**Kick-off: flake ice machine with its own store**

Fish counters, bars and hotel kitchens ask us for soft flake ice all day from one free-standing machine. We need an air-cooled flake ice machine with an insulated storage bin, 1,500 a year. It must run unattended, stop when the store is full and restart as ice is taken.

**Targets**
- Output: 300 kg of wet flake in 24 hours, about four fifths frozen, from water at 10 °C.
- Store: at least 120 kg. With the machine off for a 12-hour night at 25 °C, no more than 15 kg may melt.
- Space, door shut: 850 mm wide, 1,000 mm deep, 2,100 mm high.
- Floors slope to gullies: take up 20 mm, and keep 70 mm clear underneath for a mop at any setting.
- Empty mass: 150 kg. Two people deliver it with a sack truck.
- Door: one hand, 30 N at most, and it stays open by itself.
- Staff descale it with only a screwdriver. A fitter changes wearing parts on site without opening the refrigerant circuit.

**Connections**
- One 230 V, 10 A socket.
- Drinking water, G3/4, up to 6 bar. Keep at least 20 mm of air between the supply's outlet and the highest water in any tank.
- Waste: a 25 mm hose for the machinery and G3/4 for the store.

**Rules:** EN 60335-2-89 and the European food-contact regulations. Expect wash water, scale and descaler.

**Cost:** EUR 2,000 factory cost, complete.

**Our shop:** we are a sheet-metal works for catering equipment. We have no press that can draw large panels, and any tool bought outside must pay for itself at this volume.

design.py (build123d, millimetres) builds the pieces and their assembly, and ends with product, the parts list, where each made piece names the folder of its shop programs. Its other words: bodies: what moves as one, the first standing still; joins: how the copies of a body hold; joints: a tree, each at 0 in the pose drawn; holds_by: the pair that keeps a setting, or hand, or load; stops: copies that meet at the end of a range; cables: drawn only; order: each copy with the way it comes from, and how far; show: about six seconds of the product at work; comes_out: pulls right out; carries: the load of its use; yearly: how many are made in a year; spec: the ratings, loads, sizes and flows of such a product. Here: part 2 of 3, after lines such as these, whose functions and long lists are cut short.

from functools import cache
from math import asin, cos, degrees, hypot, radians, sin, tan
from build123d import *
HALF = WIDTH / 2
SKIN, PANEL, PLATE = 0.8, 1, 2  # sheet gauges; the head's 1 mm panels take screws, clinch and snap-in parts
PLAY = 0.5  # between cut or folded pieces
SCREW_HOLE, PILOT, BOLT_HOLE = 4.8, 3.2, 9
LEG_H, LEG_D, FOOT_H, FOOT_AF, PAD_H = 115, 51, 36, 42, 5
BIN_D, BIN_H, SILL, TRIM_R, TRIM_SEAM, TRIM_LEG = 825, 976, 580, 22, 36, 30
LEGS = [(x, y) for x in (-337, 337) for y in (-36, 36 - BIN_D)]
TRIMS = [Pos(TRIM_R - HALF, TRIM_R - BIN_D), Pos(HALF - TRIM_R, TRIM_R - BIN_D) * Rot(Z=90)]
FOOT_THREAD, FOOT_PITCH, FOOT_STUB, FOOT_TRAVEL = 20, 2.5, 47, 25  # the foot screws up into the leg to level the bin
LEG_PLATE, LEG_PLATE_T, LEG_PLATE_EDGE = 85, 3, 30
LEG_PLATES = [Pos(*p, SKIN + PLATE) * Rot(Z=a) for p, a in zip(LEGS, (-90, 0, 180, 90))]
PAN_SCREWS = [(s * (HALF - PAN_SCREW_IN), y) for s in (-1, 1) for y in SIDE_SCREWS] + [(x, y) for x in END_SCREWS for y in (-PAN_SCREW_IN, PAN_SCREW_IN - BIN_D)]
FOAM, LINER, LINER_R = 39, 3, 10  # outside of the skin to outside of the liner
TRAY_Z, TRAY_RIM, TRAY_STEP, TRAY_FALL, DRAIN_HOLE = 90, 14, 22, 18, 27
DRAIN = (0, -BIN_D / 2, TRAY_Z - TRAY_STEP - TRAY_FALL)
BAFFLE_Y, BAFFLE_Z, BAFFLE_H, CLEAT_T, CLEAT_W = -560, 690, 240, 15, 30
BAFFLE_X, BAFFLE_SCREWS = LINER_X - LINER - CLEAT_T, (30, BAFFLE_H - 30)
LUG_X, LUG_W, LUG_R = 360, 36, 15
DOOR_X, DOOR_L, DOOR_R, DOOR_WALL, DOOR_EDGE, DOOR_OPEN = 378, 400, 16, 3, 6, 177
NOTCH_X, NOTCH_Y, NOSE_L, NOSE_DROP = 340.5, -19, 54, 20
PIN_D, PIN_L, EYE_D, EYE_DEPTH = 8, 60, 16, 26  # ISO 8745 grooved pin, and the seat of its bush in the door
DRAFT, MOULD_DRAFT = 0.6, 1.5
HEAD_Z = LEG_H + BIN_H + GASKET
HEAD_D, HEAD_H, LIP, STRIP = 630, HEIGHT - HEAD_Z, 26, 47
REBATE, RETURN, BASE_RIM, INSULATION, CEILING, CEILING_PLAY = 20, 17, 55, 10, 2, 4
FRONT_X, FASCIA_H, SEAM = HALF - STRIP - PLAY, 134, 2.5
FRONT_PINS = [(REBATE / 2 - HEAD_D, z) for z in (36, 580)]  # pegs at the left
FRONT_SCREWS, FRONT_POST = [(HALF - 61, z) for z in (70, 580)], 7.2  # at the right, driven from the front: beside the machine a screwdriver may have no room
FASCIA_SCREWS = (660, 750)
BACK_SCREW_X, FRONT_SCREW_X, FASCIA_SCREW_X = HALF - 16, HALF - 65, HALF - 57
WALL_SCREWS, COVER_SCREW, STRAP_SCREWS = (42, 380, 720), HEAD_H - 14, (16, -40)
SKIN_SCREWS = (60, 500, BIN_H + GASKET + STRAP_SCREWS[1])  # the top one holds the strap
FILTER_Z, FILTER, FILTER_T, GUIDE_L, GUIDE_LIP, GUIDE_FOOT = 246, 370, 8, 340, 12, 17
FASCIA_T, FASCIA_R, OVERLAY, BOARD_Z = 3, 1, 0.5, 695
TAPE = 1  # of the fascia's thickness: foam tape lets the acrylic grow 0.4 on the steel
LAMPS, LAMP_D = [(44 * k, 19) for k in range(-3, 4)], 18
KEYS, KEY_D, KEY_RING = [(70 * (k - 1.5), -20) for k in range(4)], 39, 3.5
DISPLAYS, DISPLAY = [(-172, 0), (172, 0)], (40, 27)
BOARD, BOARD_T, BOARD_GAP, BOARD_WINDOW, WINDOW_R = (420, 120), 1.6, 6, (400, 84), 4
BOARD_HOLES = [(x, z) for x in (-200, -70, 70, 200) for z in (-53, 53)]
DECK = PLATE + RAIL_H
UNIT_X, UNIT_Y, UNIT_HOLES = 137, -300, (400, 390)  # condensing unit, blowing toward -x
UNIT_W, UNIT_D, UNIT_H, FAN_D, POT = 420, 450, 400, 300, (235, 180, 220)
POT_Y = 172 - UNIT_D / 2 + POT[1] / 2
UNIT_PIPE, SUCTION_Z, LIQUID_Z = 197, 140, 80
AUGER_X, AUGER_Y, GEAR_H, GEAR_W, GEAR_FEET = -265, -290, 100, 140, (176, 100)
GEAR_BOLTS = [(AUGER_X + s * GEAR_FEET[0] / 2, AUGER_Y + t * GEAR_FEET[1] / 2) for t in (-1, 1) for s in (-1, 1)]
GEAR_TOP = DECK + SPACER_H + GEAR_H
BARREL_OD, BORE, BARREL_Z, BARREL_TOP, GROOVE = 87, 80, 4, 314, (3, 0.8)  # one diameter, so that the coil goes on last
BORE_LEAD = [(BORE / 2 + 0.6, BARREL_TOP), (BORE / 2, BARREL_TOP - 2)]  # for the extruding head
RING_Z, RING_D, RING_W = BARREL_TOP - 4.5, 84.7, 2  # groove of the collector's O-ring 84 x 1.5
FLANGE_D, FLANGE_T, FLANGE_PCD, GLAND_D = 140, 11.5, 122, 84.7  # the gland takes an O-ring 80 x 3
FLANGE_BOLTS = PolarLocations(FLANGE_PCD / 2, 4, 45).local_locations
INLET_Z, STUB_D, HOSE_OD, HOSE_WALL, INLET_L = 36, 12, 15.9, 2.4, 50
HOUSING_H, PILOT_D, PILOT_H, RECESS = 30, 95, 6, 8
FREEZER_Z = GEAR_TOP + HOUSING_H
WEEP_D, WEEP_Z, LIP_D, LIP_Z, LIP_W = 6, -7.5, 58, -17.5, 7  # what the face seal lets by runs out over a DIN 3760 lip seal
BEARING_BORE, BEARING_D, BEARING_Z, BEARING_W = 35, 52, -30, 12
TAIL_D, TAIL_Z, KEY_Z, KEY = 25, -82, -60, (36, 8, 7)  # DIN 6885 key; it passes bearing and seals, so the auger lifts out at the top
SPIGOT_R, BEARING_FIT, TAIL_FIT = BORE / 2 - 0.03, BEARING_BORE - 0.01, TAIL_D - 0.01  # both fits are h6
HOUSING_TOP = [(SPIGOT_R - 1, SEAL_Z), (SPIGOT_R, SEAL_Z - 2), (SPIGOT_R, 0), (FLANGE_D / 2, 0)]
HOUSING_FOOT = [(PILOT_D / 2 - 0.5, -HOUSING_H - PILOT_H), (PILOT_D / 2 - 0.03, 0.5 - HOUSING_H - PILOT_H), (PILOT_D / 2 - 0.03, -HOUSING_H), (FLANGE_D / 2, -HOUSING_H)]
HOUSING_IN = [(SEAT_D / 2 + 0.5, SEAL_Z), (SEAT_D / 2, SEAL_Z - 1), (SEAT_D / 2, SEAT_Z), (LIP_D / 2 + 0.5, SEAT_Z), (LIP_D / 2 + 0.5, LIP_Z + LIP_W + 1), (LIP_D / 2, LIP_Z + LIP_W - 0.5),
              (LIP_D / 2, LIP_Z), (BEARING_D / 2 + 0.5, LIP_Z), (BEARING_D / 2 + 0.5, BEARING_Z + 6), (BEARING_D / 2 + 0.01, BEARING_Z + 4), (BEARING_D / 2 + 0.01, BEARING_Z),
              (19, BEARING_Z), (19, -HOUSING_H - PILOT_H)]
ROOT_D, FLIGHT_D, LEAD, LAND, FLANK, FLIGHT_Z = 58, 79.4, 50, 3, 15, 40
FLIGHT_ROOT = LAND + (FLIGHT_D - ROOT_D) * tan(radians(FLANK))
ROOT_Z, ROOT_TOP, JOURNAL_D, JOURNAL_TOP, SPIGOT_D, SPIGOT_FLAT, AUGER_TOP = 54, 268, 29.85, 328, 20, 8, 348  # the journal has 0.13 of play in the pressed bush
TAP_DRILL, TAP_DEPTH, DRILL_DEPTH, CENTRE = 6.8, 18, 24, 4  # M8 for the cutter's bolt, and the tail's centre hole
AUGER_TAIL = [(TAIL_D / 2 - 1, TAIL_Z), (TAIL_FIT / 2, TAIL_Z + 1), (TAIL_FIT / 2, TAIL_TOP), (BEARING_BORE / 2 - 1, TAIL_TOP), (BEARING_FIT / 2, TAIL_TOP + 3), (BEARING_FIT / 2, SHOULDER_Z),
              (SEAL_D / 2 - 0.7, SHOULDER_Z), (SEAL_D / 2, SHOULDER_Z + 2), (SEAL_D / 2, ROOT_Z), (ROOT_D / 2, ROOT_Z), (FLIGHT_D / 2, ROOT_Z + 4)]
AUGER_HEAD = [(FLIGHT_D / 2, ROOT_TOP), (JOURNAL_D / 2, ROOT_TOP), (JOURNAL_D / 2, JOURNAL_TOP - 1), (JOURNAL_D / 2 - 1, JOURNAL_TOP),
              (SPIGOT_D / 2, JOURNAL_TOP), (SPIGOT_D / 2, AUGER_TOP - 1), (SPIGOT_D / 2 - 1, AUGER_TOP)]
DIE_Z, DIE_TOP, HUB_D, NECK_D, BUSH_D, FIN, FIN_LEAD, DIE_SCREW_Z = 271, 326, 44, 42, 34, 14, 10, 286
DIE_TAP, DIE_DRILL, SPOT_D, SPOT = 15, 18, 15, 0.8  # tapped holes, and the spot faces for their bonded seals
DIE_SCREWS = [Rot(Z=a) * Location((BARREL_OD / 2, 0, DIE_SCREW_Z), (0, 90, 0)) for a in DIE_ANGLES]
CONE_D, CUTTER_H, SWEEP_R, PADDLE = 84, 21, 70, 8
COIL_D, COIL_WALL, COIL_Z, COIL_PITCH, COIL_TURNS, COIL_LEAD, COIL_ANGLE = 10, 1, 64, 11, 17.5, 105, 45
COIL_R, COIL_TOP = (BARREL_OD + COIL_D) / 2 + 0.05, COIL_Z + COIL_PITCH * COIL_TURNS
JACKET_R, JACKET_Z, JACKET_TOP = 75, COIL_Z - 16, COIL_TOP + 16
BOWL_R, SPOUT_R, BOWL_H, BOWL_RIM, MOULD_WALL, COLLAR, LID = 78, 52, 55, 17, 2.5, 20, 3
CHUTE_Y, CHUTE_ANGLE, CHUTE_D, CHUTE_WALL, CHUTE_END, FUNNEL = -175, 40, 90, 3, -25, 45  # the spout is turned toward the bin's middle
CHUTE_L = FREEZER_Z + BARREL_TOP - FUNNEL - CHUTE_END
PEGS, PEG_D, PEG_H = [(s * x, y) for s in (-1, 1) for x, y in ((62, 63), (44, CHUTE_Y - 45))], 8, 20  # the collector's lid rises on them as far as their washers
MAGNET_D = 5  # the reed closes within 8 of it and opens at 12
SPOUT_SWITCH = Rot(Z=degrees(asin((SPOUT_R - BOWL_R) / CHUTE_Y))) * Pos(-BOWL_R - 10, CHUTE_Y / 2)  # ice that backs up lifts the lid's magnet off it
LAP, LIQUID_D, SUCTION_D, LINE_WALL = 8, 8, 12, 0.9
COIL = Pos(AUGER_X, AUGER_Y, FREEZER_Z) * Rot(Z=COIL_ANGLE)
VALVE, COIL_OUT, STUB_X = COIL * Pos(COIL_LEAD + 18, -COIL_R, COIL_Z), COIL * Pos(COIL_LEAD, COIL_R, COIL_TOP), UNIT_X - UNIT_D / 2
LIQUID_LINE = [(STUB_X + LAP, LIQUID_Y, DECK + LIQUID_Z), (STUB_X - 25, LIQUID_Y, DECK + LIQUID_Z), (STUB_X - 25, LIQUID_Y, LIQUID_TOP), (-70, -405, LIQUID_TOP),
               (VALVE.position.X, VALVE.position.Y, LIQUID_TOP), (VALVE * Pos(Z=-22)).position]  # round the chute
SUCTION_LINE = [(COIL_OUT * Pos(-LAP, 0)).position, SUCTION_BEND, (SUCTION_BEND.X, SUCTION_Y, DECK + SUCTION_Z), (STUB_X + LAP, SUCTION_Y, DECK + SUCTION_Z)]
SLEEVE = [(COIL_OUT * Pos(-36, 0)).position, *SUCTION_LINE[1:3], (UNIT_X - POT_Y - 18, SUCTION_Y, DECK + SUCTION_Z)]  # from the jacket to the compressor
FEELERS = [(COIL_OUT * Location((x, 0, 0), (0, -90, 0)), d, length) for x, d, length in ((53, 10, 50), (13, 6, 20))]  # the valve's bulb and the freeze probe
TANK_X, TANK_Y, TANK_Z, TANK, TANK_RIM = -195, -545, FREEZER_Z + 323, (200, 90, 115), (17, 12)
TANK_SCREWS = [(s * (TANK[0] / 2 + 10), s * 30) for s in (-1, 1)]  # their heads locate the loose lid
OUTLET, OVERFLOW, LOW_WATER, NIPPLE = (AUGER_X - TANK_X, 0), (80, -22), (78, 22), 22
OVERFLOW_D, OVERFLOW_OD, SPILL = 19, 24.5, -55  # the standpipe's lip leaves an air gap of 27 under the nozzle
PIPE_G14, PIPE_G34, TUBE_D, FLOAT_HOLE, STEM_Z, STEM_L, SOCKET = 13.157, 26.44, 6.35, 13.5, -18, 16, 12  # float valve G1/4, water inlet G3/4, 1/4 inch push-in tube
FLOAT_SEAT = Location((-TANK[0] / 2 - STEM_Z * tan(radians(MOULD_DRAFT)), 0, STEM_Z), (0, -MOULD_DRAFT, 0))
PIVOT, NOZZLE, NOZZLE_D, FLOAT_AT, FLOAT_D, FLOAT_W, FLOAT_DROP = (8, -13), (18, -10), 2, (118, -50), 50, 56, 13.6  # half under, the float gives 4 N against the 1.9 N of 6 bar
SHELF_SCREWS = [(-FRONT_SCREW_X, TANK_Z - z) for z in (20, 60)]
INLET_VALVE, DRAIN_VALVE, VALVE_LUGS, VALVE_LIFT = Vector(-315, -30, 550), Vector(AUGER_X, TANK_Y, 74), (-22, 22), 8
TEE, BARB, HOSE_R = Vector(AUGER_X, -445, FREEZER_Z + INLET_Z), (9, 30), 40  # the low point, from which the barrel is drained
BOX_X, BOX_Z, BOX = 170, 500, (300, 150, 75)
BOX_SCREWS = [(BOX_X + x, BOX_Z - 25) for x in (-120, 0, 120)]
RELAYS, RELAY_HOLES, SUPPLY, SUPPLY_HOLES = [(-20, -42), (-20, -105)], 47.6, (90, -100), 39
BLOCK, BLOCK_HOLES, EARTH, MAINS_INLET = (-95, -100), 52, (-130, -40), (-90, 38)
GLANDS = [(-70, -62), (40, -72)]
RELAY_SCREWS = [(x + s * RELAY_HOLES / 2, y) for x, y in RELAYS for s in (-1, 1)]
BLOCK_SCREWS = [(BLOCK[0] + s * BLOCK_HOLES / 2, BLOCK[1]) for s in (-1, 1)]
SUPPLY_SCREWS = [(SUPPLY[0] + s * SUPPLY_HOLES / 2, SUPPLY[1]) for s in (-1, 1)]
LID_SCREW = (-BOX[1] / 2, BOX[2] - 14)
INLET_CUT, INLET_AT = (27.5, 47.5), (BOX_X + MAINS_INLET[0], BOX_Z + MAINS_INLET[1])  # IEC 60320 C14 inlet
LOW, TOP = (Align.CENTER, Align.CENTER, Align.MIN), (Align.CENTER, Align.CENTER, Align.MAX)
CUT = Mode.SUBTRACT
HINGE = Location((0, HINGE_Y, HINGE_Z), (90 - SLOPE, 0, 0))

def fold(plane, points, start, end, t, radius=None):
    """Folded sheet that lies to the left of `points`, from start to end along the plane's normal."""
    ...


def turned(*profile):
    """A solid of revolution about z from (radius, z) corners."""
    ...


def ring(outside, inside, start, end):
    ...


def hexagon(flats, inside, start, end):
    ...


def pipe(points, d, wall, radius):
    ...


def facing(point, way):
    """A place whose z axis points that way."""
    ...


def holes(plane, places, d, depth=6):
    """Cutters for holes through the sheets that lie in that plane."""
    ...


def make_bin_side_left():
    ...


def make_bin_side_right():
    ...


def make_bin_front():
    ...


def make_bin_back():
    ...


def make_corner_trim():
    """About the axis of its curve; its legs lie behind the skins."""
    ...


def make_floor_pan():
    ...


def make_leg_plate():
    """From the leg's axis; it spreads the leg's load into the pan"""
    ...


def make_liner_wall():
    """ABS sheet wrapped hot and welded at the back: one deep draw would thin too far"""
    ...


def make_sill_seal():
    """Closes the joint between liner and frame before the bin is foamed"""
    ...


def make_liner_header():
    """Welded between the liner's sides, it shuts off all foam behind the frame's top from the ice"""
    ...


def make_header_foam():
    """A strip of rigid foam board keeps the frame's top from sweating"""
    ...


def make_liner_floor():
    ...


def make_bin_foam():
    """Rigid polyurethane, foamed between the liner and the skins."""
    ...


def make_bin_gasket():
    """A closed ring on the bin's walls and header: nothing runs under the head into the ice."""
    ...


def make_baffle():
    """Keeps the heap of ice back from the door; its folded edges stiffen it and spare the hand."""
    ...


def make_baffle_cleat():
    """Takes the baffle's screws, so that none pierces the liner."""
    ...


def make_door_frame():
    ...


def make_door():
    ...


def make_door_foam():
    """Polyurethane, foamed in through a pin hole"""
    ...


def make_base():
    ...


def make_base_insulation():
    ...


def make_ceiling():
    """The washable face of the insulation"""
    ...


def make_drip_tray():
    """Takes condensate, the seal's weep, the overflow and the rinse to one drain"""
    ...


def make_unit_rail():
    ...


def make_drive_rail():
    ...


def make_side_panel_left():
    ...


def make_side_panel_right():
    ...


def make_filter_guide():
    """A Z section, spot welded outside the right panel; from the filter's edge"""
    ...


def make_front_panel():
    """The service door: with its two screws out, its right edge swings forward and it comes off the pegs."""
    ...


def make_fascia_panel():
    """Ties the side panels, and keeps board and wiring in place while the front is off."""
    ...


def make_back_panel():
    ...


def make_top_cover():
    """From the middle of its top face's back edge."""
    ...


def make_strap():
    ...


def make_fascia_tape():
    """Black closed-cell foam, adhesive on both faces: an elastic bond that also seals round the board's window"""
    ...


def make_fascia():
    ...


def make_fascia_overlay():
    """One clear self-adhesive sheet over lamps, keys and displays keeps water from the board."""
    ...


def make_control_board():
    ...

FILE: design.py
# ---- Freezing unit

def make_barrel():
    with BuildPart() as barrel:
        add(turned((BORE / 2, BARREL_Z), (BARREL_OD / 2, BARREL_Z), (BARREL_OD / 2, BARREL_TOP), *BORE_LEAD))
        add(ring(BARREL_OD + 1, RING_D, RING_Z - RING_W / 2, RING_Z + RING_W / 2), mode=CUT)
        chamfer(barrel.edges().group_by(Axis.Z)[-1].sort_by(SortBy.RADIUS)[-1], 0.8)
        with BuildSketch():  # grooves keep the ice from turning with the auger
            with PolarLocations(BORE / 2, 6):
                Rectangle(2 * GROOVE[1], GROOVE[0])
        extrude(amount=BARREL_TOP, mode=CUT)
        with Locations(facing((0, -BORE / 2, INLET_Z), (0, -1, 0))):
            Cylinder(STUB_D / 2 + 0.05, 12, mode=CUT)
        with Locations(*DIE_SCREWS):
            Cylinder(4.25, 14, mode=CUT)
            Cylinder(SPOT_D / 2, 2 * SPOT, mode=CUT)
    return barrel.part


def make_barrel_flange():
    with BuildPart() as flange:
        add(ring(FLANGE_D, GLAND_D, 0, FLANGE_T))
        add(ring(BARREL_OD + 0.2, 0, BARREL_Z, FLANGE_T), mode=CUT)
        add(turned((0, 0), (GLAND_D / 2 + 0.5, 0), (GLAND_D / 2, 1), (0, 1)), mode=CUT)  # lead-in for the O-ring
        with Locations(*FLANGE_BOLTS):
            Hole(BOLT_HOLE / 2)
    return flange.part


def make_water_stub():
    return ring(STUB_D, STUB_D - 3, 0, INLET_L)


def make_lower_housing():
    """Centres the barrel on the gear motor, and holds the face seal's seat, the lip seal and the thrust bearing."""
    with BuildPart() as housing:
        add(turned(*HOUSING_FOOT, *HOUSING_TOP[::-1], *HOUSING_IN))
        with Locations(*FLANGE_BOLTS):
            Hole(BOLT_HOLE / 2)
        add(holes(Plane.YZ, [(0, WEEP_Z)], WEEP_D, FLANGE_D), mode=CUT)
    return housing.part


def tapped(depth, drilled):
    """Cutter for a blind M8 hole that goes down from z = 0, with its drill's point."""
    return turned((0, 1), (4, 1), (4, -depth), (TAP_DRILL / 2, -depth), (TAP_DRILL / 2, -drilled), (0, -drilled - TAP_DRILL / 2 * tan(radians(20))))


def make_auger():
    """One right-hand flight with bevelled flanks; it turns clockwise, seen from above."""
    r, out = ROOT_D / 2, FLIGHT_D / 2 + 1
    wide = LAND - 2 * tan(radians(FLANK))
    with BuildPart() as groove:
        with BuildLine() as path:
            Helix(LEAD, LEAD, r)
        with BuildSketch(Plane.XZ):
            Polygon((r, FLIGHT_ROOT / 2), (out, wide / 2), (out, LEAD - wide / 2), (r, LEAD - FLIGHT_ROOT / 2), align=None)
        sweep(path=path.line, is_frenet=True)
    with BuildPart() as auger:
        add(turned((0, TAIL_Z + CENTRE), (CENTRE * tan(radians(30)), TAIL_Z), *AUGER_TAIL, *AUGER_HEAD, (0, AUGER_TOP)), rotation=(0, 0, 90))
        for z in range(FLIGHT_Z, ROOT_TOP + LEAD, LEAD):
            add(Pos(Z=z) * groove.part, mode=CUT)
        with BuildSketch(Plane.YZ.offset(TAIL_D / 2 - 4)):
            with Locations((0, KEY_Z)):
                SlotOverall(*KEY[:2], rotation=90)
        extrude(amount=5, mode=CUT)
        with Locations((SPIGOT_FLAT, 0, JOURNAL_TOP + 1)):  # the flat that drives the cutter
            Box(10, 30, 30, align=(Align.MIN, Align.CENTER, Align.MIN), mode=CUT)
        add(Pos(Z=AUGER_TOP) * tapped(TAP_DEPTH, DRILL_DEPTH), mode=CUT)
    return auger.part


def die_form(stock):
    """The extruding head, with `stock` on its turned faces."""
    top = BARREL_TOP + stock
    with BuildPart() as die:
        with BuildSketch(Plane.YZ):  # fins with a wedge at the foot: the channels between them squeeze the ice
            Polygon((-1.5, DIE_Z), (1.5, DIE_Z), (FIN / 2, DIE_Z + FIN_LEAD), (FIN / 2, top), (-FIN / 2, top), (-FIN / 2, DIE_Z + FIN_LEAD), align=None)
        fin = extrude(amount=BORE, mode=Mode.PRIVATE)
        with PolarLocations(0, 6, 30):
            add(fin)
        add(ring(2 * (SPIGOT_R + stock), 0, DIE_Z, top), mode=Mode.INTERSECT)
        add(ring(HUB_D, 0, DIE_Z, top))
        fillet([e for e in die.edges() if DIE_Z + 1 < e.center().Z < top - 1 and abs(hypot(e.center().X, e.center().Y) - HUB_D / 2) < 0.01 and abs(e.center().Y) > 1], 1.5)
        add(ring(NECK_D + 2 * stock, 0, top, DIE_TOP))
        Cylinder(BUSH_D / 2 - stock, 2 * AUGER_TOP, mode=CUT)
    return die.part


def make_extruding_head():
    with BuildPart() as die:
        add(die_form(0))
        add([place * Pos(Z=SPIGOT_R - BARREL_OD / 2) * tapped(DIE_TAP, DIE_DRILL) for place in DIE_SCREWS], mode=CUT)
    return die.part


def make_cutter():
    """From its underside: the cone snaps the rising ice, the two paddles sweep it to the chute."""
    with BuildPart() as cutter:
        add(turned((0, 0), (HUB_D / 2, 0), (CONE_D / 2, CUTTER_H - 3), (CONE_D / 2, CUTTER_H), (0, CUTTER_H)))
        with BuildSketch(Plane.XZ):
            Polygon((30, CUTTER_H), (30, 12), (46, 12), (46, -8), (SWEEP_R, -8), (SWEEP_R, CUTTER_H), align=None)
            mirror(about=Plane.YZ)
        extrude(amount=PADDLE / 2, both=True)
        add(turned((16, CUTTER_H), (17, 6), (21, 6), (CONE_D / 2 - 4.5, CUTTER_H)), mode=CUT)
        fillet(cutter.edges().filter_by_position(Axis.Z, 5.9, 6.1).filter_by(GeomType.CIRCLE), 1.5)
        with BuildSketch(Plane.XY.offset(2)):
            Circle(SPIGOT_D / 2 + 0.15)
            split(bisect_by=Plane.YZ.offset(SPIGOT_FLAT + 0.15), keep=Keep.BOTTOM)
        extrude(amount=CUTTER_H, mode=CUT)
        Cylinder(SPIGOT_D / 2 + 0.15, 4, mode=CUT)
    return cutter.part


def make_coil():
    """Left-hand copper coil, soldered to the barrel; both leads point to +x."""
    with BuildPart() as half:
        with BuildLine() as path:
            Helix(COIL_PITCH, COIL_PITCH / 2, COIL_R, lefthand=True)
        with BuildSketch(Plane.XZ):
            with Locations((COIL_R, 0)):
                Circle(COIL_D / 2)
                Circle(COIL_D / 2 - COIL_WALL, mode=CUT)
        sweep(path=path.line, is_frenet=True)
    turns = [Location((0, 0, COIL_Z + k * COIL_PITCH / 2), (0, 0, -90 - 180 * k)) * half.part for k in range(int(2 * COIL_TURNS))]
    leads = [facing((0, y, z), (1, 0, 0)) * ring(COIL_D, COIL_D - 2 * COIL_WALL, 0, COIL_LEAD) for y, z in ((-COIL_R, COIL_Z), (COIL_R, COIL_TOP))]
    return Solid(Shell([f for part in turns + leads for f in part.faces() if f.geom_type != GeomType.PLANE or f.center().X > COIL_R]))


def jacket_shell(slot):
    """Half of the jacket, less the slot for the coil's lead or only what lies in it."""
    r, room = BARREL_OD / 2, COIL_R + COIL_D / 2
    with BuildPart() as shell:
        add(turned((r, JACKET_Z), (JACKET_R, JACKET_Z), (JACKET_R, JACKET_TOP), (r, JACKET_TOP), (r, COIL_TOP + 7), (room, COIL_TOP + 7), (room, COIL_Z - 7), (r, COIL_Z - 7)))
        split(bisect_by=Plane.XZ)
        with BuildSketch(Plane.YZ):
            with Locations((0, COIL_Z)):
                SlotCenterToCenter(2 * COIL_R, COIL_D + 1)
        extrude(amount=JACKET_R, mode=slot)
    return shell.part


def make_jacket_half():
    """The foam jacket is moulded in two like shells instead of round the coil"""
    return jacket_shell(CUT)


def make_jacket_seal():
    """Fills a shell's slot round the coil's lead, so that no damp air gets in to freeze behind the coil"""
    return jacket_shell(Mode.INTERSECT) - facing((0, -COIL_R, COIL_Z), PX) * ring(COIL_D, 0, -COIL_D, COIL_LEAD)


def bowl_outline(grow):
    """Plan of the collector: the bowl round the cutter, and the spout over the chute."""
    lean = (BOWL_R - SPOUT_R) / -CHUTE_Y
    ends = [(s * (r + grow) * (1 - lean ** 2) ** 0.5, y - (r + grow) * lean) for s, r, y in ((1, BOWL_R, 0), (-1, BOWL_R, 0), (-1, SPOUT_R, CHUTE_Y), (1, SPOUT_R, CHUTE_Y))]
    with BuildSketch() as plan:
        with BuildLine():
            ThreePointArc(ends[0], (0, BOWL_R + grow), ends[1])
            Line(ends[1], ends[2])
            ThreePointArc(ends[2], (0, CHUTE_Y - SPOUT_R - grow), ends[3])
            Line(ends[3], ends[0])
        make_face()
    return plan.sketch


@cache
def bowl_form(grow):
    """The room in the collector, with `grow` added all round; from the paddles' reach its floor is a funnel to the chute."""
    mouth, brim = CHUTE_D / 2 - CHUTE_WALL - MOULD_WALL + 0.1 + grow, -CHUTE_Y - SWEEP_R - 2 + grow / 3
    with BuildPart() as form:
        with BuildSketch(Plane.XY.offset(BOWL_H)):
            add(bowl_outline(grow))
        extrude(amount=-BOWL_H - FUNNEL, taper=MOULD_DRAFT)
        floor, foot = MOULD_WALL - grow, MOULD_WALL - grow - FUNNEL
        add(Pos(0, CHUTE_Y) * turned((0, foot), (mouth + 1.3 * grow, foot), (brim, floor), (300, floor), (300, BOWL_H), (0, BOWL_H)), mode=Mode.INTERSECT)
    return form.part

def make_collector():
    """From the barrel's top, on which its floor rests."""
    r, spout = BARREL_OD / 2 + 0.05, CHUTE_D / 2 - CHUTE_WALL - 0.05
    with BuildPart() as bowl:
        add(bowl_form(MOULD_WALL))
        with BuildSketch(Plane.XY.offset(BOWL_H)):
            add(bowl_outline(BOWL_RIM))
        extrude(amount=-MOULD_WALL)
        with Locations(*[(*p, BOWL_H) for p in PEGS]):
            add(turned((PEG_D / 2 + 0.3, 0), (PEG_D / 2, PEG_H), (PILOT / 2 + 0.1, PEG_H), (PILOT / 2 - 0.1, 0)))
        add(bowl_form(0), mode=CUT)
        add(turned((r, 0), (r + 0.19, -COLLAR), (r + MOULD_WALL - 0.19, -COLLAR), (r + MOULD_WALL, 0)))
        with BuildSketch(Plane.XY.offset(-8)):  # slits below the O-ring let the clip draw the collar onto the barrel
            with PolarLocations(r, 4, 45):
                Rectangle(10, 3)
        extrude(amount=-COLLAR, taper=-1, mode=CUT)
        add(turned((0, 0), (BORE / 2 + 1, 0), (BORE / 2 + 1.1, MOULD_WALL), (0, MOULD_WALL)), mode=CUT)
        with Locations((0, CHUTE_Y, -FUNNEL)):
            add(turned((0, 0), (spout, 0), (spout - 0.2, -COLLAR), (0, -COLLAR)))
            add(turned((0, MOULD_WALL), (spout - MOULD_WALL + 0.15, MOULD_WALL), (spout - MOULD_WALL - 0.1, -COLLAR), (0, -COLLAR)), mode=CUT)
    return bowl.part


def make_collector_lid():
    with BuildPart() as lid:
        extrude(bowl_outline(BOWL_RIM + 4), LID)
        add(holes(Plane.XY, PEGS, PEG_D + 1.5) + holes(Plane.XY, [SPOUT_SWITCH.position], MAGNET_D + 0.1), mode=CUT)
    return lid.part


def make_chute():
    return ring(CHUTE_D, CHUTE_D - 2 * CHUTE_WALL, -CHUTE_L, 0)


def make_liquid_line():
    return pipe(LIQUID_LINE, LIQUID_D, LINE_WALL, 2 * LIQUID_D)


def make_suction_line():
    return pipe(SUCTION_LINE, SUCTION_D, LINE_WALL, 2 * SUCTION_D)


# ---- Reservoir and control box

def tank_form(grow):
    with BuildPart() as form:
        with BuildSketch():
            RectangleRounded(TANK[0] + 2 * grow, TANK[1] + 2 * grow, 12 + grow)
        extrude(amount=-TANK[2] - grow, taper=MOULD_DRAFT)
        fillet(form.edges().group_by(Axis.Z)[0], 3 + grow)
    return form.part


def tank_rim():
    with BuildSketch() as rim:
        RectangleRounded(TANK[0] + 2 * TANK_RIM[0], TANK[1] + 2 * TANK_RIM[1], 12)
    return rim.sketch


def reservoir_moulding():
    floor, end, r = -TANK[2], -TANK[2] - NIPPLE, OVERFLOW_D / 2
    with BuildPart() as tank:
        add(tank_form(MOULD_WALL))
        extrude(tank_rim(), -MOULD_WALL)
        add(tank_form(0), mode=CUT)
        with Locations(OVERFLOW):  # the standpipe sets the highest level
            add(turned((0, floor), (r + 1.5, floor), (r + 0.8, SPILL), (0, SPILL)))
        for place, d, top in ((OUTLET, STUB_D, floor), (OVERFLOW, OVERFLOW_D, SPILL)):  # hose nipples
            with Locations(place):
                add(turned((0, floor), (d / 2 + 0.2, floor), (d / 2 - 0.05, end), (0, end)))
                add(turned((0, top), (d / 2 - 2 + (top - end) * tan(radians(DRAFT)), top), (d / 2 - 2, end), (0, end)), mode=CUT)
        add(holes(Plane.XY, TANK_SCREWS, SCREW_HOLE) + holes(Plane.XY.offset(floor), [LOW_WATER], 8.4), mode=CUT)
    return tank.part


def make_reservoir():
    return reservoir_moulding() - FLOAT_SEAT * holes(Plane.YZ, [(0, 0)], FLOAT_HOLE)[0]


def make_reservoir_lid():
    """Nothing is fixed to it: it lifts off for the descaler."""
    with BuildPart() as lid:
        extrude(tank_rim(), LID)
        add(holes(Plane.XY, TANK_SCREWS, 9) + holes(Plane.XY, [(0, 0)], 4), mode=CUT)  # over the screws' heads, and a vent
    return lid.part


def make_reservoir_shelf():
    """Screwed behind the left corner strip."""
    front, top = REBATE + PANEL - HEAD_D - TANK_Y, -MOULD_WALL
    with BuildPart() as shelf:
        add(fold(Plane.YZ, [(TANK[1] / 2 + 15, top), (front, top), (front, -72)], STRIP - HALF - TANK_X, TANK[0] / 2 + 20, PLATE))
        with BuildSketch():
            RectangleRounded(TANK[0] + 6, TANK[1] + 6, 15)
        extrude(amount=-10, mode=CUT)
        add(holes(Plane.XY, TANK_SCREWS, PILOT) + holes(Plane.XZ.offset(-front), [(x - TANK_X, z - TANK_Z) for x, z in SHELF_SCREWS], PILOT), mode=CUT)
    return shelf.part


def make_control_box():
    """From its floor's top face; the back panel closes it behind."""
    x, front, bend = BOX[0] / 2, -BOX[1], 2 * PLATE
    with BuildPart() as box:
        add(fold(Plane.XZ, [(-x, BOX[2] - PANEL), (-x, -PLATE), (x, -PLATE), (x, BOX[2] - PANEL)], PANEL + bend, -front - bend, PLATE))
        add(fold(Plane.YZ, [(front, BOX[2]), (front, -PLATE), (-PANEL - PLATE, -PLATE), (-PANEL - PLATE, -40)], bend - x, x - bend, PLATE))
        add(holes(Plane.XY, RELAY_SCREWS + BLOCK_SCREWS, PILOT) + holes(Plane.XY, SUPPLY_SCREWS, 3.4) + holes(Plane.XY, [EARTH], 4.5) + holes(Plane.XY, GLANDS, 20.5), mode=CUT)
        add(holes(Plane.XZ, [(x - BOX_X, z - BOX_Z) for x, z in BOX_SCREWS], PILOT) + holes(Plane.YZ, [LID_SCREW], PILOT, BOX[0]), mode=CUT)
    return box.part


def make_control_lid():
    x, top = BOX[0] / 2 + PANEL, BOX[2] + PANEL
    with BuildPart() as lid:
        add(fold(Plane.XZ, [(x, top - 28), (x, top), (-x, top), (-x, top - 28)], PANEL + 1, BOX[1], PANEL))
        add(holes(Plane.YZ, [LID_SCREW], SCREW_HOLE, BOX[0]), mode=CUT)
    return lid.part


# ---- Bought parts

def make_tapping_screw(length):
    return turned((0, -length), (0.4, -length), (2.1, 3.4 - length), (2.1, 0), (4, 0), (4, 2), (2.6, 3.5), (0, 3.5))


def make_pan_screw(d, length, head, high):
    return turned((0, -length), (d / 2, -length), (d / 2, 0), (head / 2, 0), (head / 2, 0.45 * high), (0.3 * head, high), (0, high))


def make_bolt(length):
    """The teeth under its flange lock it; they are left off"""
    with BuildPart() as bolt:
        add([hexagon(13, 0, 0, 8), ring(17, 0, 0, 1.5), ring(8, 0, -length, 0)])
    return bolt.part


def make_cap_screw(length):
    with BuildPart() as screw:
        add([ring(13, 0, 0, 8), ring(8, 0, -length, 0)])
        add(hexagon(6, 0, 3.6, 8), mode=CUT)
    return screw.part


def make_leg():
    """From its top face, with its M16 stud."""
    foot, r = FOOT_H - LEG_H - SKIN, LEG_D / 2
    with BuildPart() as leg:
        add(turned((0, 20), (8, 20), (8, 0), (r, 0), (r, foot + 0.5), (r - 0.5, foot), (0, foot)))
        add([ring(FOOT_AF + 5, 0, foot, foot + FOOT_TRAVEL), ring(FOOT_THREAD, 0, foot, foot + FOOT_TRAVEL + FOOT_STUB + 1)], mode=CUT)
    return leg.part


def make_foot():
    with BuildPart() as foot:
        add(hexagon(FOOT_AF, 0, PAD_H, FOOT_H))
        add(ring(FOOT_AF + 4, 0, PAD_H, FOOT_H), mode=Mode.INTERSECT)
        add(ring(FOOT_THREAD, 0, FOOT_H, FOOT_H + FOOT_STUB))
    return foot.part


def make_hinge_pin():
    """The ridges beside its three grooves bite into the lug; they are drawn as a plain oversize"""
    r = PIN_D / 2
    return turned((0, 0), (r - 0.8, 0), (r + 0.045, 0.8), (r + 0.045, 10), (r, PIN_L / 2), (r, PIN_L - 0.8), (r - 0.8, PIN_L), (0, PIN_L))


def make_drain():
    """G3/4 waste, from the liner's floor; the rim squeezes its gasket by a fifth."""
    return turned((10, -62), (13.22, -62), (13.22, 0), (24, 0), (24, 1), (13, 2), (10, 0))


def make_unit_frame():
    """Frame, condenser, shroud and fan motor; air enters at -y."""
    low, front, mid = (Align.CENTER, Align.MIN, Align.MIN), -UNIT_D / 2, UNIT_H / 2 + 10
    with BuildPart() as frame:
        with Locations((0, front, 18)):
            Box(UNIT_W - 60, UNIT_D, 2, align=low)
        for s in (-1, 1):
            with Locations((s * (UNIT_W / 2 - 31), front, 0)):
                Box(2, UNIT_D, 20, align=low)
            with Locations((s * (UNIT_W / 2 - 16), front, 0)):
                Box(32, UNIT_D, 2, align=low)
        with GridLocations(*UNIT_HOLES[::-1], 2, 2):
            Cylinder(4.25, 10, mode=CUT)
        with Locations((0, front + 8, 20)):
            Box(UNIT_W - 80, 80, UNIT_H - 20, align=low)
        with Locations((0, front + 8, mid)):  # fins
            with GridLocations(12, 1, 27, 1):
                Box(8, 120, UNIT_H - 30, align=(Align.CENTER, Align.MIN, Align.CENTER), mode=CUT)
        with Locations(Location((0, front, mid), (-90, 0, 0))):
            add([ring(FAN_D + 11, FAN_D + 8, 86, 115), ring(76, 0, 114.5, 160), ring(6, 0, 89, 115)])
            add([ring(d + 4, d, 115, 117) for d in range(92, FAN_D, 20)])  # finger guard
        with Locations(*[Location((0, front + 116, mid), (0, a, 0)) for a in (-45, 45)]):
            Box(FAN_D + 10, 3, 14)
    return frame.part


def make_unit_fan():
    with BuildPart() as fan:
        with PolarLocations(0, 5):
            with Locations(Location((FAN_D / 4 + 8, 0, 0), (25, 0, 0))):
                Box(FAN_D / 2 - 20, 50, 1.5)
        Cylinder(FAN_D / 2, 40, mode=Mode.INTERSECT)
        Cylinder(24, 22)
        Hole(3.1)
    return fan.part


def make_unit_compressor():
    with BuildPart() as pot:
        with BuildSketch(Plane((0, POT_Y, 36))):
            SlotOverall(*POT[:2])
        extrude(amount=POT[2])
        fillet(pot.edges().group_by(Axis.Z)[0] + pot.edges().group_by(Axis.Z)[-1], 32)
        with Locations((0, POT_Y, 34.5)):  # the foot plate, on four rubber feet
            Box(POT[0] - 10, POT[1] - 10, 3)
        with Locations((0, POT_Y, 29)):
            with GridLocations(POT[0] - 32, POT[1] - 32, 2, 2):
                Cylinder(10, 18)
        with Locations((0, POT_Y + POT[1] / 2 + 6, 172)):  # terminal box with start relay and overload cut-out
            Box(62, 40, 56)
    return pot.part


def make_unit_pipes():
    x, coil, back, header = UNIT_PIPE, 38 - UNIT_D / 2, UNIT_D / 2, 40 - UNIT_W / 2
    with BuildPart() as pipes:
        add(pipe([(-POT[0] / 2, POT_Y, 130), (-x, POT_Y, 130), (-x, coil, 130), (header, coil, 130)], 6, 0.8, 12))  # hot gas
        add(Pos(-x, POT_Y - 100, 132.5) * turned((0, 0), (2, 0), (2, 15), (9, 15), (9, 45), (0, 45)))  # high-pressure switch
        add(pipe([(header, coil, LIQUID_Z), (-x, coil, LIQUID_Z), (-x, back, LIQUID_Z)], 6, 0.8, 12))  # liquid, through the drier
        add(facing((-x, POT_Y - 65, LIQUID_Z), (0, 1, 0)) * ring(20, 5, 0, 90))
        add(pipe([(POT[0] / 2, POT_Y, SUCTION_Z), (x, POT_Y, SUCTION_Z), (x, back, SUCTION_Z)], 10, 1, 15))
    return pipes.part


def make_air_filter():
    """From the middle of its inner face; a finger draws it forward by the eye in its tab."""
    with BuildPart() as mesh:
        with BuildSketch(Plane.YZ):
            Rectangle(FILTER, FILTER)
            with Locations((-FILTER / 2, 0)):
                SlotOverall(80, 44)
            with Locations((-FILTER / 2 - 18, 0)):
                Circle(13, mode=CUT)
            with GridLocations(35, 35, 10, 10):
                Rectangle(33, 33, mode=CUT)
        extrude(amount=FILTER_T)
    return mesh.part


def make_air_seal():
    """A foam strip between side panel and condenser keeps warm air from being drawn round again; the room probe's lead passes between its ends."""
    with BuildPart() as seal:
        with BuildSketch(Plane.YZ):
            Rectangle(UNIT_W - 60, FILTER + 10)
            Rectangle(UNIT_W - 90, FILTER - 20, mode=CUT)
            Rectangle(6, FILTER, align=(Align.CENTER, Align.MIN), mode=CUT)
        extrude(amount=-35)
    return seal.part


def make_gear_motor():
    """From its top face; the motor points to +y."""
    with BuildPart() as gear:
        with BuildSketch():
            RectangleRounded(GEAR_W, GEAR_W, 15)
        extrude(amount=-GEAR_H)
        with BuildSketch(Plane.XY.offset(-GEAR_H)):
            RectangleRounded(GEAR_FEET[0] + 26, GEAR_FEET[1] + 30, 10)
            with GridLocations(*GEAR_FEET, 2, 2):
                Circle(BOLT_HOLE / 2, mode=CUT)
        extrude(amount=8)
        add(facing((0, GEAR_W / 2, -GEAR_H / 2), (0, 1, 0)) * turned((0, 0), (45, 0), (45, 140), (48, 140), (48, 180), (40, 190), (0, 190)))
        with Locations((55, 140, -GEAR_H / 2 + 5)):  # terminal box with the run capacitor
            Box(30, 70, 50)
        add([ring(PILOT_D, 0, -RECESS, 0), ring(40.1, 0, -GEAR_H, 0), ring(60.2, 0, -70.05, -39.95)], mode=CUT)
        add([place * ring(8, 0, -17, 0) for place in FLANGE_BOLTS], mode=CUT)
    return gear.part


def make_gear_shaft():
    with BuildPart() as shaft:
        add([ring(40, TAIL_D + 0.02, 4 - GEAR_H, -RECESS - 2), ring(60, 40, -70, -40)])
        with Locations((TAIL_D / 2, 0)):
            Box(6.6, KEY[1] + 0.03, 2 * GEAR_H, mode=CUT)
    return shaft.part


def make_bearing(outer):
    """The housing washer with its balls, or the shaft washer; the balls are drawn as a ring"""
    if outer:
        return turned((18.5, 0), (BEARING_D / 2, 0), (BEARING_D / 2, 4.2), (24.5, 4.2), (24.5, 7.8), (19, 7.8), (19, 4.2), (18.5, 4.2))
    return ring(BEARING_D - 0.2, BEARING_BORE, 7.8, BEARING_W)


def make_key():
    with BuildPart() as key:
        with BuildSketch(Plane.YZ):
            SlotOverall(*KEY[:2], rotation=90)
        extrude(amount=KEY[2])
    return key.part


def make_expansion_valve():
    """Angle body: liquid enters from below and leaves toward -x; the diaphragm is on top."""
    with BuildPart() as valve:
        add(turned((0, -30), (5.5, -30), (5.5, -14), (11, -14), (11, 16), (22, 20), (22, 24), (6, 30), (0, 30)))
        add(facing((0, 0, 0), (-1, 0, 0)) * ring(13, 0, 0, 26))
        add([ring(LIQUID_D + 0.1, 0, -30, -22), ring(4, 0, -22, 2)], mode=CUT)
        add([facing((0, 0, 0), (-1, 0, 0)) * r for r in (ring(COIL_D + 0.1, 0, 18, 26), ring(6, 0, 0, 18))], mode=CUT)
    return valve.part


def make_feeler(d, length):
    """A sensing bulb or probe in its spring clip, about the suction line."""
    with BuildPart() as feeler:
        add([ring(SUCTION_D + 0.8, SUCTION_D, -length / 4, length / 4), Pos((SUCTION_D + d) / 2 + 0.2, 0) * ring(d, 0, -length / 2, length / 2)])
        Box(SUCTION_D, SUCTION_D - 1.5, length, align=(Align.MAX, Align.CENTER, Align.CENTER), mode=CUT)
    return feeler.part


def make_suction_sleeve():
    """It is wound thicker over bulb and probe, so that they read the pipe and not the air."""
    along = COIL_OUT * Rot(Y=90)
    with BuildPart() as sleeve:
        add([pipe(SLEEVE, SUCTION_D + 18, 9, 2 * SUCTION_D), along * Pos(-5, 0) * ring(44, 0, -6, 86)])
        add([along * ring(SUCTION_D, 0, -7, 86.5), along * ring(SUCTION_D + 0.8, 0, 3, 78)], mode=CUT)
        add([place * Pos((SUCTION_D + d) / 2 + 0.2, 0) * ring(d, 0, -length / 2, length / 2) for place, d, length in FEELERS], mode=CUT)
    return sleeve.part


def make_float_valve():
    """From the wall's inner face: the stem with its push-in socket outside, nozzle and pivot cheeks inside."""
    along = facing((0, 0, 0), (1, 0, 0))
    with BuildPart() as valve:
        add(along * turned((0, -STEM_L), (PIPE_G14 / 2, -STEM_L), (PIPE_G14 / 2, 0), (11, 0), (11, 3), (7, 3), (7, 24), (0, 24)))
        add(Pos(NOZZLE[0], 0) * ring(6, 0, NOZZLE[1], 0))
        with Locations(*[(PIVOT[0], y, 0) for y in (-6, 6)]):
            Box(8, 3, 18, align=TOP)
        add(holes(Plane.XZ, [PIVOT], 3, 7))
        add([along * ring(TUBE_D, 0, -STEM_L, SOCKET - STEM_L), along * ring(4, 0, -STEM_L, NOZZLE[0] + 3), Pos(NOZZLE[0], 0) * ring(NOZZLE_D, 0, NOZZLE[1], 0)], mode=CUT)
    return valve.part


def make_float():
    top, (x, z) = NOZZLE[1], FLOAT_AT
    with BuildPart() as arm:
        with BuildSketch(Plane.XZ):
            Polygon((PIVOT[0] - 4, top), (PIVOT[0] - 4, top - 6), (38, top - 6), (x - 18, z + 1), (x - 18, z + 8), (40, top), align=None)
        extrude(amount=4, both=True)
        add(holes(Plane.XZ, [FLOAT_AT], FLOAT_D, FLOAT_W / 2))
        add(holes(Plane.XZ, [PIVOT], 3.2), mode=CUT)
    return arm.part


def solenoid_valve(ports, outlet):
    """Water enters from +y and leaves downward; the coil, with two tabs on top, lifts the plunger off the seat."""
    with BuildPart() as valve:
        add([ring(26, 0, -12, 14), *ports])
        with Locations((0, 0, 14)):
            Box(26, 28, 30, align=LOW)
        with Locations((-5, 0, 44), (5, 0, 44)):
            Box(0.8, 6.3, 8, align=LOW)
        add([ring(16, 0, -5, 8), ring(10.1, 0, 8, 22 + VALVE_LIFT), facing((0, 0, 0), (0, 1, 0)) * ring(8, 0, 0, 60), *outlet], mode=CUT)
    return valve.part


def make_inlet_valve():
    """Its G3/4 tail is nutted to the back panel; strainer, check valve and flow regulator inside it are left undrawn"""
    tail, wall = facing((0, 0, 0), (0, 1, 0)), -INLET_VALVE.Y - PANEL
    ports = [tail * ring(20, 0, 0, 16), tail * ring(34, 0, 16, wall), tail * ring(PIPE_G34, 0, wall, wall + 22), ring(14, 0, -30, 0)]
    return solenoid_valve(ports, [ring(4, 0, -30, 0), ring(TUBE_D, 0, -30, SOCKET - 30)])


def make_drain_valve():
    lugs = Pos(Z=-12) * Box(VALVE_LUGS[1] - VALVE_LUGS[0] + 12, 14, 3, align=LOW) - holes(Plane.XY.offset(-12), [(x, 0) for x in VALVE_LUGS], SCREW_HOLE)
    return solenoid_valve([facing((0, 0, 0), (0, 1, 0)) * ring(STUB_D, 0, 0, 40), ring(STUB_D, 0, -22, 0), lugs], [ring(8, 0, -22, 0)])


def make_water_switch():
    """From its flange; it stands on the reservoir's floor."""
    return turned((0, -14), (4, -14), (4, 0), (8, 0), (8, 4), (4, 4), (4, 15), (10, 15), (10, 35), (4, 35), (4, 44), (0, 44))


def make_bin_lamp():
    """From the base's underside, its lens below."""
    return turned((0, 14), (9, 14), (9, 0), (16, 0), (16, -14), (13, -19), (0, -21))


def make_bin_sensor():
    with BuildPart() as sensor:
        add([ring(18, 0, -24, 30), hexagon(24, 0, 0, 4)])
    return sensor.part


def make_hose(points, d=HOSE_OD, wall=HOSE_WALL):
    if len(points) > 2:
        return pipe(points, d, wall, HOSE_R)
    return facing(points[0], points[1] - points[0]) * ring(d, d - 2 * wall, 0, (points[1] - points[0]).length)


def make_tee():
    """Its barbs are drawn plain"""
    legs = [facing((0, 0, 0), way) for way in (DOWN, NY, PY)]
    with BuildPart() as tee:
        add([leg * ring(STUB_D, 0, 0, BARB[1]) for leg in legs])
        add([leg * ring(STUB_D - 3, 0, 0, BARB[1]) for leg in legs], mode=CUT)
    return tee.part


def make_hose_clip(d, width):
    with BuildPart() as clip:
        add(ring(d + 1.6, d, 0, width))
        with Locations((d / 2 + 0.3, 0, width / 2)):
            Box(7, 14, width, align=(Align.MIN, Align.CENTER, Align.CENTER))
    return clip.part


def make_relay():
    with BuildPart() as relay:
        Box(60, 45, 23, align=LOW)
        with Locations((0, 0, 3)):
            with GridLocations(54, 1, 2, 1):
                Box(17, 10, 20, align=LOW, mode=CUT)
        with Locations((0, 0, 14)):
            with GridLocations(54, 25.4, 2, 2):
                Box(17, 11, 9, align=LOW, mode=CUT)
            with GridLocations(48.6, 25.4, 2, 2):  # mains terminals at -x, control terminals at +x
                Cylinder(4, 4, align=LOW)
        with GridLocations(RELAY_HOLES, 1, 2, 1):
            Hole(2.25)
    return relay.part

def make_supply():
    with BuildPart() as supply:
        Box(62.5, 51, 28, align=LOW)
        with Locations((24.25, 0, 15)):
            Box(14, 51, 13, align=LOW, mode=CUT)
            with GridLocations(1, 7.62, 1, 5):  # L, N, earth, minus, plus
                Cylinder(2.7, 2.5, align=LOW)
        with Locations((-7, 0, 28)):
            with GridLocations(8, 8, 4, 4):
                Cylinder(2.5, 2, mode=CUT)
        with GridLocations(SUPPLY_HOLES, 1, 2, 1):
            Cylinder(1.5, 2.5, align=LOW, mode=CUT)
    return supply.part


def make_terminal_block():
    with BuildPart() as block:
        Box(BLOCK_HOLES + 12, 22, 3, align=LOW)
        with GridLocations(18, 1, 2, 1):
            Box(16, 22, 14, align=LOW)
            with Locations((0, -5, 14), (0, 5, 14)):
                Cylinder(3.5, 3, align=LOW)
        with GridLocations(BLOCK_HOLES, 1, 2, 1):
            Hole(2.25)
    return block.part


def make_mains_inlet():
    with BuildPart() as inlet:
        Box(31, 51.5, 3, align=LOW)
        with BuildSketch():
            RectangleRounded(INLET_CUT[0] - 0.4, INLET_CUT[1] - 0.4, 2.3)
        extrude(amount=-24)
        with Locations((0, -13.5, 3)):  # the socket's well and its three pins
            Box(24.6, 16.6, 16.5, align=TOP, mode=CUT)
            with Locations((-7, -2, -2), (7, -2, -2), (0, 2, -2)):
                Box(2, 4, 15, align=TOP)
        with Locations((0, 14, 3), (0, 0.3, 1)):  # rocker and fuse drawer
            Box(19, 9, 3, align=LOW)
        with Locations((-7, 14, -24), (7, 14, -24), (0, -11.5, -24)):
            Box(0.8, 4.8, 8, align=TOP)
        with BuildSketch(Plane.XZ):  # snaps
            Polygon((13, -1.1), (14.4, -1.1), (13, -8), align=None)
            mirror(about=Plane.YZ)
        extrude(amount=4, both=True)
    return inlet.part


def make_earth_tag():
    with BuildPart() as tag:
        add([ring(9, 4.3, 0, 0.8), facing((4, 0, 2.5), (1, 0, 0)) * ring(5, 0, 3, 14)])
        with Locations((5.5, 0)):
            Box(5, 4, 0.8, align=LOW)
    return tag.part


def make_gland():
    """From the face that bears under the box; its insert grips six cores."""
    with BuildPart() as gland:
        add([hexagon(24, 11, 0, 5), ring(20, 11, -10, 12), hexagon(24, 11, 12, 25)])
    return gland.part


def make_segments():
    """The fourteen bars of a two-digit display."""
    with BuildPart() as bars:
        with BuildSketch(Plane.XY.offset(BOARD_GAP + FASCIA_T)):
            with GridLocations(18, 1, 2, 1):
                with GridLocations(1, 9.5, 1, 3):
                    Rectangle(7.5, 1.8)
                with GridLocations(10, 9.5, 2, 2):
                    Rectangle(1.8, 7.5)
        extrude(amount=-0.5)
    return bars.part


def make_display():
    with BuildPart() as display:
        Box(*DISPLAY, BOARD_GAP + FASCIA_T, align=LOW)
        add(make_segments(), mode=CUT)
    return display.part


# ---- Places
BIN, HEAD = Pos(Z=LEG_H), Pos(Z=HEAD_Z)
DOOR = BIN * HINGE
GEARBOX, DRIVE = HEAD * Pos(AUGER_X, AUGER_Y, GEAR_TOP), HEAD * Pos(AUGER_X, AUGER_Y, FREEZER_Z)
BOWL = DRIVE * Pos(Z=BARREL_TOP) * Rot(Z=CHUTE_ANGLE)
JACKETS = [HEAD * COIL, HEAD * COIL * Pos(Z=JACKET_Z + JACKET_TOP) * Rot(X=180)]
AIR = HEAD * Pos(HALF, UNIT_Y, FILTER_Z)
ROOM_PROBE = AIR * Pos(-PANEL - 2, 0, 140)  # in the entering air
UNIT = HEAD * Location((UNIT_X, UNIT_Y, DECK), (0, 0, 90))
FAN = UNIT * Location((0, 101 - UNIT_D / 2, UNIT_H / 2 + 10), (90, 0, 0))
WATER = HEAD * Pos(TANK_X, TANK_Y, TANK_Z)
LEVEL_SWITCH = WATER * Pos(*LOW_WATER, -TANK[2])
CONTROL = HEAD * Pos(BOX_X, 0, BOX_Z)
FACE = HEAD * Location((0, -HEAD_D, BOARD_Z), (90, 0, 0))
PCB = FACE * Pos(Z=-BOARD_GAP)
BOARD_PLACE = PCB * Rot(Y=180)
MAINS = HEAD * Location((INLET_AT[0], 0, INLET_AT[1]), (-90, 0, 180))
UNIT_BOLTS = [(UNIT_X + s * UNIT_HOLES[0] / 2, UNIT_Y + t * UNIT_HOLES[1] / 2) for s in (-1, 1) for t in (-1, 1)]
BULB, PROBE = (HEAD * place for place, _, _ in FEELERS)  # the probe stops the compressor if the auger stalls and the barrel freezes up
PX, NX, PY, NY, UP, DOWN = (1, 0, 0), (-1, 0, 0), (0, 1, 0), (0, -1, 0), (0, 0, 1), (0, 0, -1)
SIDES = (-1, 1)

if __name__ == "__main__":
    screw, long_screw, bolt = make_tapping_screw(9.5), make_tapping_screw(13), make_bolt(20)
    leg, foot, leg_nut, rail_nut = make_leg(), make_foot(), hexagon(24, 16, 0, 13), hexagon(14, 8, -6.5, 0)
    pad = turned((0, 0), (21, 0), (23, 1.5), (23, PAD_H), (0, PAD_H))
    pin = make_hinge_pin()
    eye = turned((4.1, 1), (10, 1), (10, 0), (EYE_D / 2, 0), (EYE_D / 2, -DOOR_WALL - 0.6), (EYE_D / 2 + 0.5, -DOOR_WALL - 0.6), (EYE_D / 2 - 1, -10), (4.1, -10))
    lamp, standoff = ring(LAMP_D, 0, 0, BOARD_GAP + FASCIA_T), ring(4.2, 3, 0, BOARD_GAP)
    key, halo = ring(KEY_D - 2 * KEY_RING, 0, 0, BOARD_GAP + FASCIA_T), ring(KEY_D, KEY_D - 2 * KEY_RING, 0, BOARD_GAP + FASCIA_T)
    display, segments, relay, clip = make_display(), make_segments(), make_relay(), make_hose_clip(HOSE_OD, 8)
    unit_rail, drive_rail, strap, cap_screw, flange_bolt = make_unit_rail(), make_drive_rail(), make_strap(), make_cap_screw(16), make_cap_screw(55)
    guide, plunger = make_filter_guide(), ring(10, 0, -5, 22)
    small_screw = make_pan_screw(3, 5, 5.6, 2.4)
    board_screw = make_pan_screw(3, 6, 5.6, 2.4)
    assembly = Compound(children=[
        BIN * make_floor_pan(),  # Floor pan-1
        *[BIN * place * make_leg_plate() for place in LEG_PLATES],  # Leg plate
        *[BIN * place * Pos(Z=LEG_PLATE_T) * leg_nut for place in LEG_PLATES],  # Leg nut
        *[BIN * Pos(*p, SKIN) * leg for p in LEGS],  # Leg
        *[Pos(p) * foot for p in LEGS],  # Leg foot
        *[Pos(p) * pad for p in LEGS],  # Leg pad
        BIN * make_bin_side_left(),  # Bin side left-1
        BIN * make_bin_side_right(),  # Bin side right-1
        BIN * make_bin_front(),  # Bin front-1
        BIN * make_bin_back(),  # Bin back-1
        *[BIN * place * make_corner_trim() for place in TRIMS],  # Corner trim
        *[BIN * facing(p, DOWN) * screw for p in PAN_SCREWS],  # Pan screw
        *[BIN * facing((s * BACK_SCREW_X, 0, z), PY) * screw for s in SIDES for z in SKIN_SCREWS[:2]],  # Skin screw
        BIN * make_bin_foam(),  # Bin foam-1
        BIN * make_liner_wall(),  # Liner wall-1
        BIN * make_liner_header(),  # Liner header-1
        BIN * make_header_foam(),  # Header foam-1
        BIN * make_sill_seal(),  # Sill seal-1
        BIN * Pos(0, DRAIN[1], TRAY_Z) * make_liner_floor(),  # Liner floor-1
        BIN * Pos(DRAIN) * ring(48, 26.5, 0, 2),  # Drain gasket-1
        BIN * Pos(DRAIN) * Pos(Z=1.6) * make_drain(),  # Drain-1
        BIN * Pos(DRAIN) * hexagon(36, 26.44, -LINER - 9, -LINER),  # Drain nut-1
        BIN * Pos(0, BAFFLE_Y, BAFFLE_Z) * make_baffle(),  # Baffle-1
        *[BIN * Pos(s * (BAFFLE_X + CLEAT_T / 2), BAFFLE_Y + CLEAT_W / 2, BAFFLE_Z) * make_baffle_cleat() for s in SIDES],  # Baffle cleat
        *[BIN * facing((s * (BAFFLE_X - PANEL), BAFFLE_Y + CLEAT_W / 2, BAFFLE_Z + z), (-s, 0, 0)) * long_screw for s in SIDES for z in BAFFLE_SCREWS],  # Baffle screw
        DOOR * make_door_frame(),  # Door frame-1
        DOOR * make_door(),  # Door-1
        DOOR * make_door_foam(),  # Door foam-1
        *[DOOR * facing((s * NOTCH_X, 0, 0), (s, 0, 0)) * eye for s in SIDES],  # Hinge bush
        *[DOOR * facing((s * (LUG_X + LUG_W / 2 - 0.5), 0, 0), (-s, 0, 0)) * pin for s in SIDES],  # Hinge pin
        BIN * Pos(Z=BIN_H) * make_bin_gasket(),  # Bin gasket-1
        HEAD * make_base(),  # Base-1
        HEAD * make_base_insulation(),  # Base insulation-1
        HEAD * Pos(Z=-INSULATION) * make_ceiling(),  # Ceiling-1
        HEAD * make_drip_tray(),  # Drip tray-1
        *[HEAD * Pos(x, 0, PLATE) * unit_rail for x, y in UNIT_BOLTS[::2]],  # Unit rail
        *[HEAD * Pos(0, y, PLATE) * Rot(Z=-90) * drive_rail for x, y in GEAR_BOLTS[::2]],  # Drive rail
        *[HEAD * Pos(*p, DECK - PLATE) * rail_nut for p in UNIT_BOLTS + GEAR_BOLTS],  # Rail nut
        HEAD * make_side_panel_left(),  # Side panel left-1
        HEAD * make_side_panel_right(),  # Side panel right-1
        HEAD * make_front_panel(),  # Front panel-1
        *[HEAD * facing((PANEL - FRONT_X, y, z), NX) * ring(4, 0, 0, 10) for y, z in FRONT_PINS],  # Front peg
        *[HEAD * facing((x, REBATE + PANEL - HEAD_D, z), NY) * ring(FRONT_POST, 5, 0, REBATE) for x, z in FRONT_SCREWS],  # Front post
        *[HEAD * facing((x, -HEAD_D, z), NY) * make_pan_screw(5, 10, 9.5, 3.7) for x, z in FRONT_SCREWS],  # Front screw
        HEAD * make_fascia_panel(),  # Fascia panel-1
        HEAD * make_back_panel(),  # Back panel-1
        HEAD * Pos(0, PLAY, HEAD_H) * make_top_cover(),  # Top cover-1
        *[HEAD * facing((s * FASCIA_SCREW_X, REBATE + PANEL - HEAD_D, z), PY) * screw for s in SIDES for z in FASCIA_SCREWS],  # Fascia screw
        *[HEAD * facing((s * FRONT_SCREW_X, REBATE - HEAD_D, WALL_SCREWS[0]), NY) * screw for s in SIDES],  # Base screw
        *[HEAD * facing((s * BACK_SCREW_X, 0, z), PY) * screw for s in SIDES for z in WALL_SCREWS],  # Back screw
        *[HEAD * facing((s * BACK_SCREW_X, -HEAD_D - SKIN, COVER_SCREW), NY) * screw for s in SIDES],  # Cover screw
        *[HEAD * Pos(s * BACK_SCREW_X, 0) * strap for s in SIDES],  # Strap
        *[HEAD * facing((s * BACK_SCREW_X, PANEL, z), PY) * screw for s in SIDES for z in STRAP_SCREWS],  # Strap screw
        FACE * make_fascia_tape(),  # Fascia tape-1
        FACE * Pos(Z=TAPE) * make_fascia(),  # Fascia-1
        FACE * Pos(Z=FASCIA_T) * make_fascia_overlay(),  # Fascia overlay-1
        BOARD_PLACE * make_control_board(),  # Control board-1
        *[FACE * Pos(p) * Rot(X=180) * standoff for p in BOARD_HOLES],  # Standoff
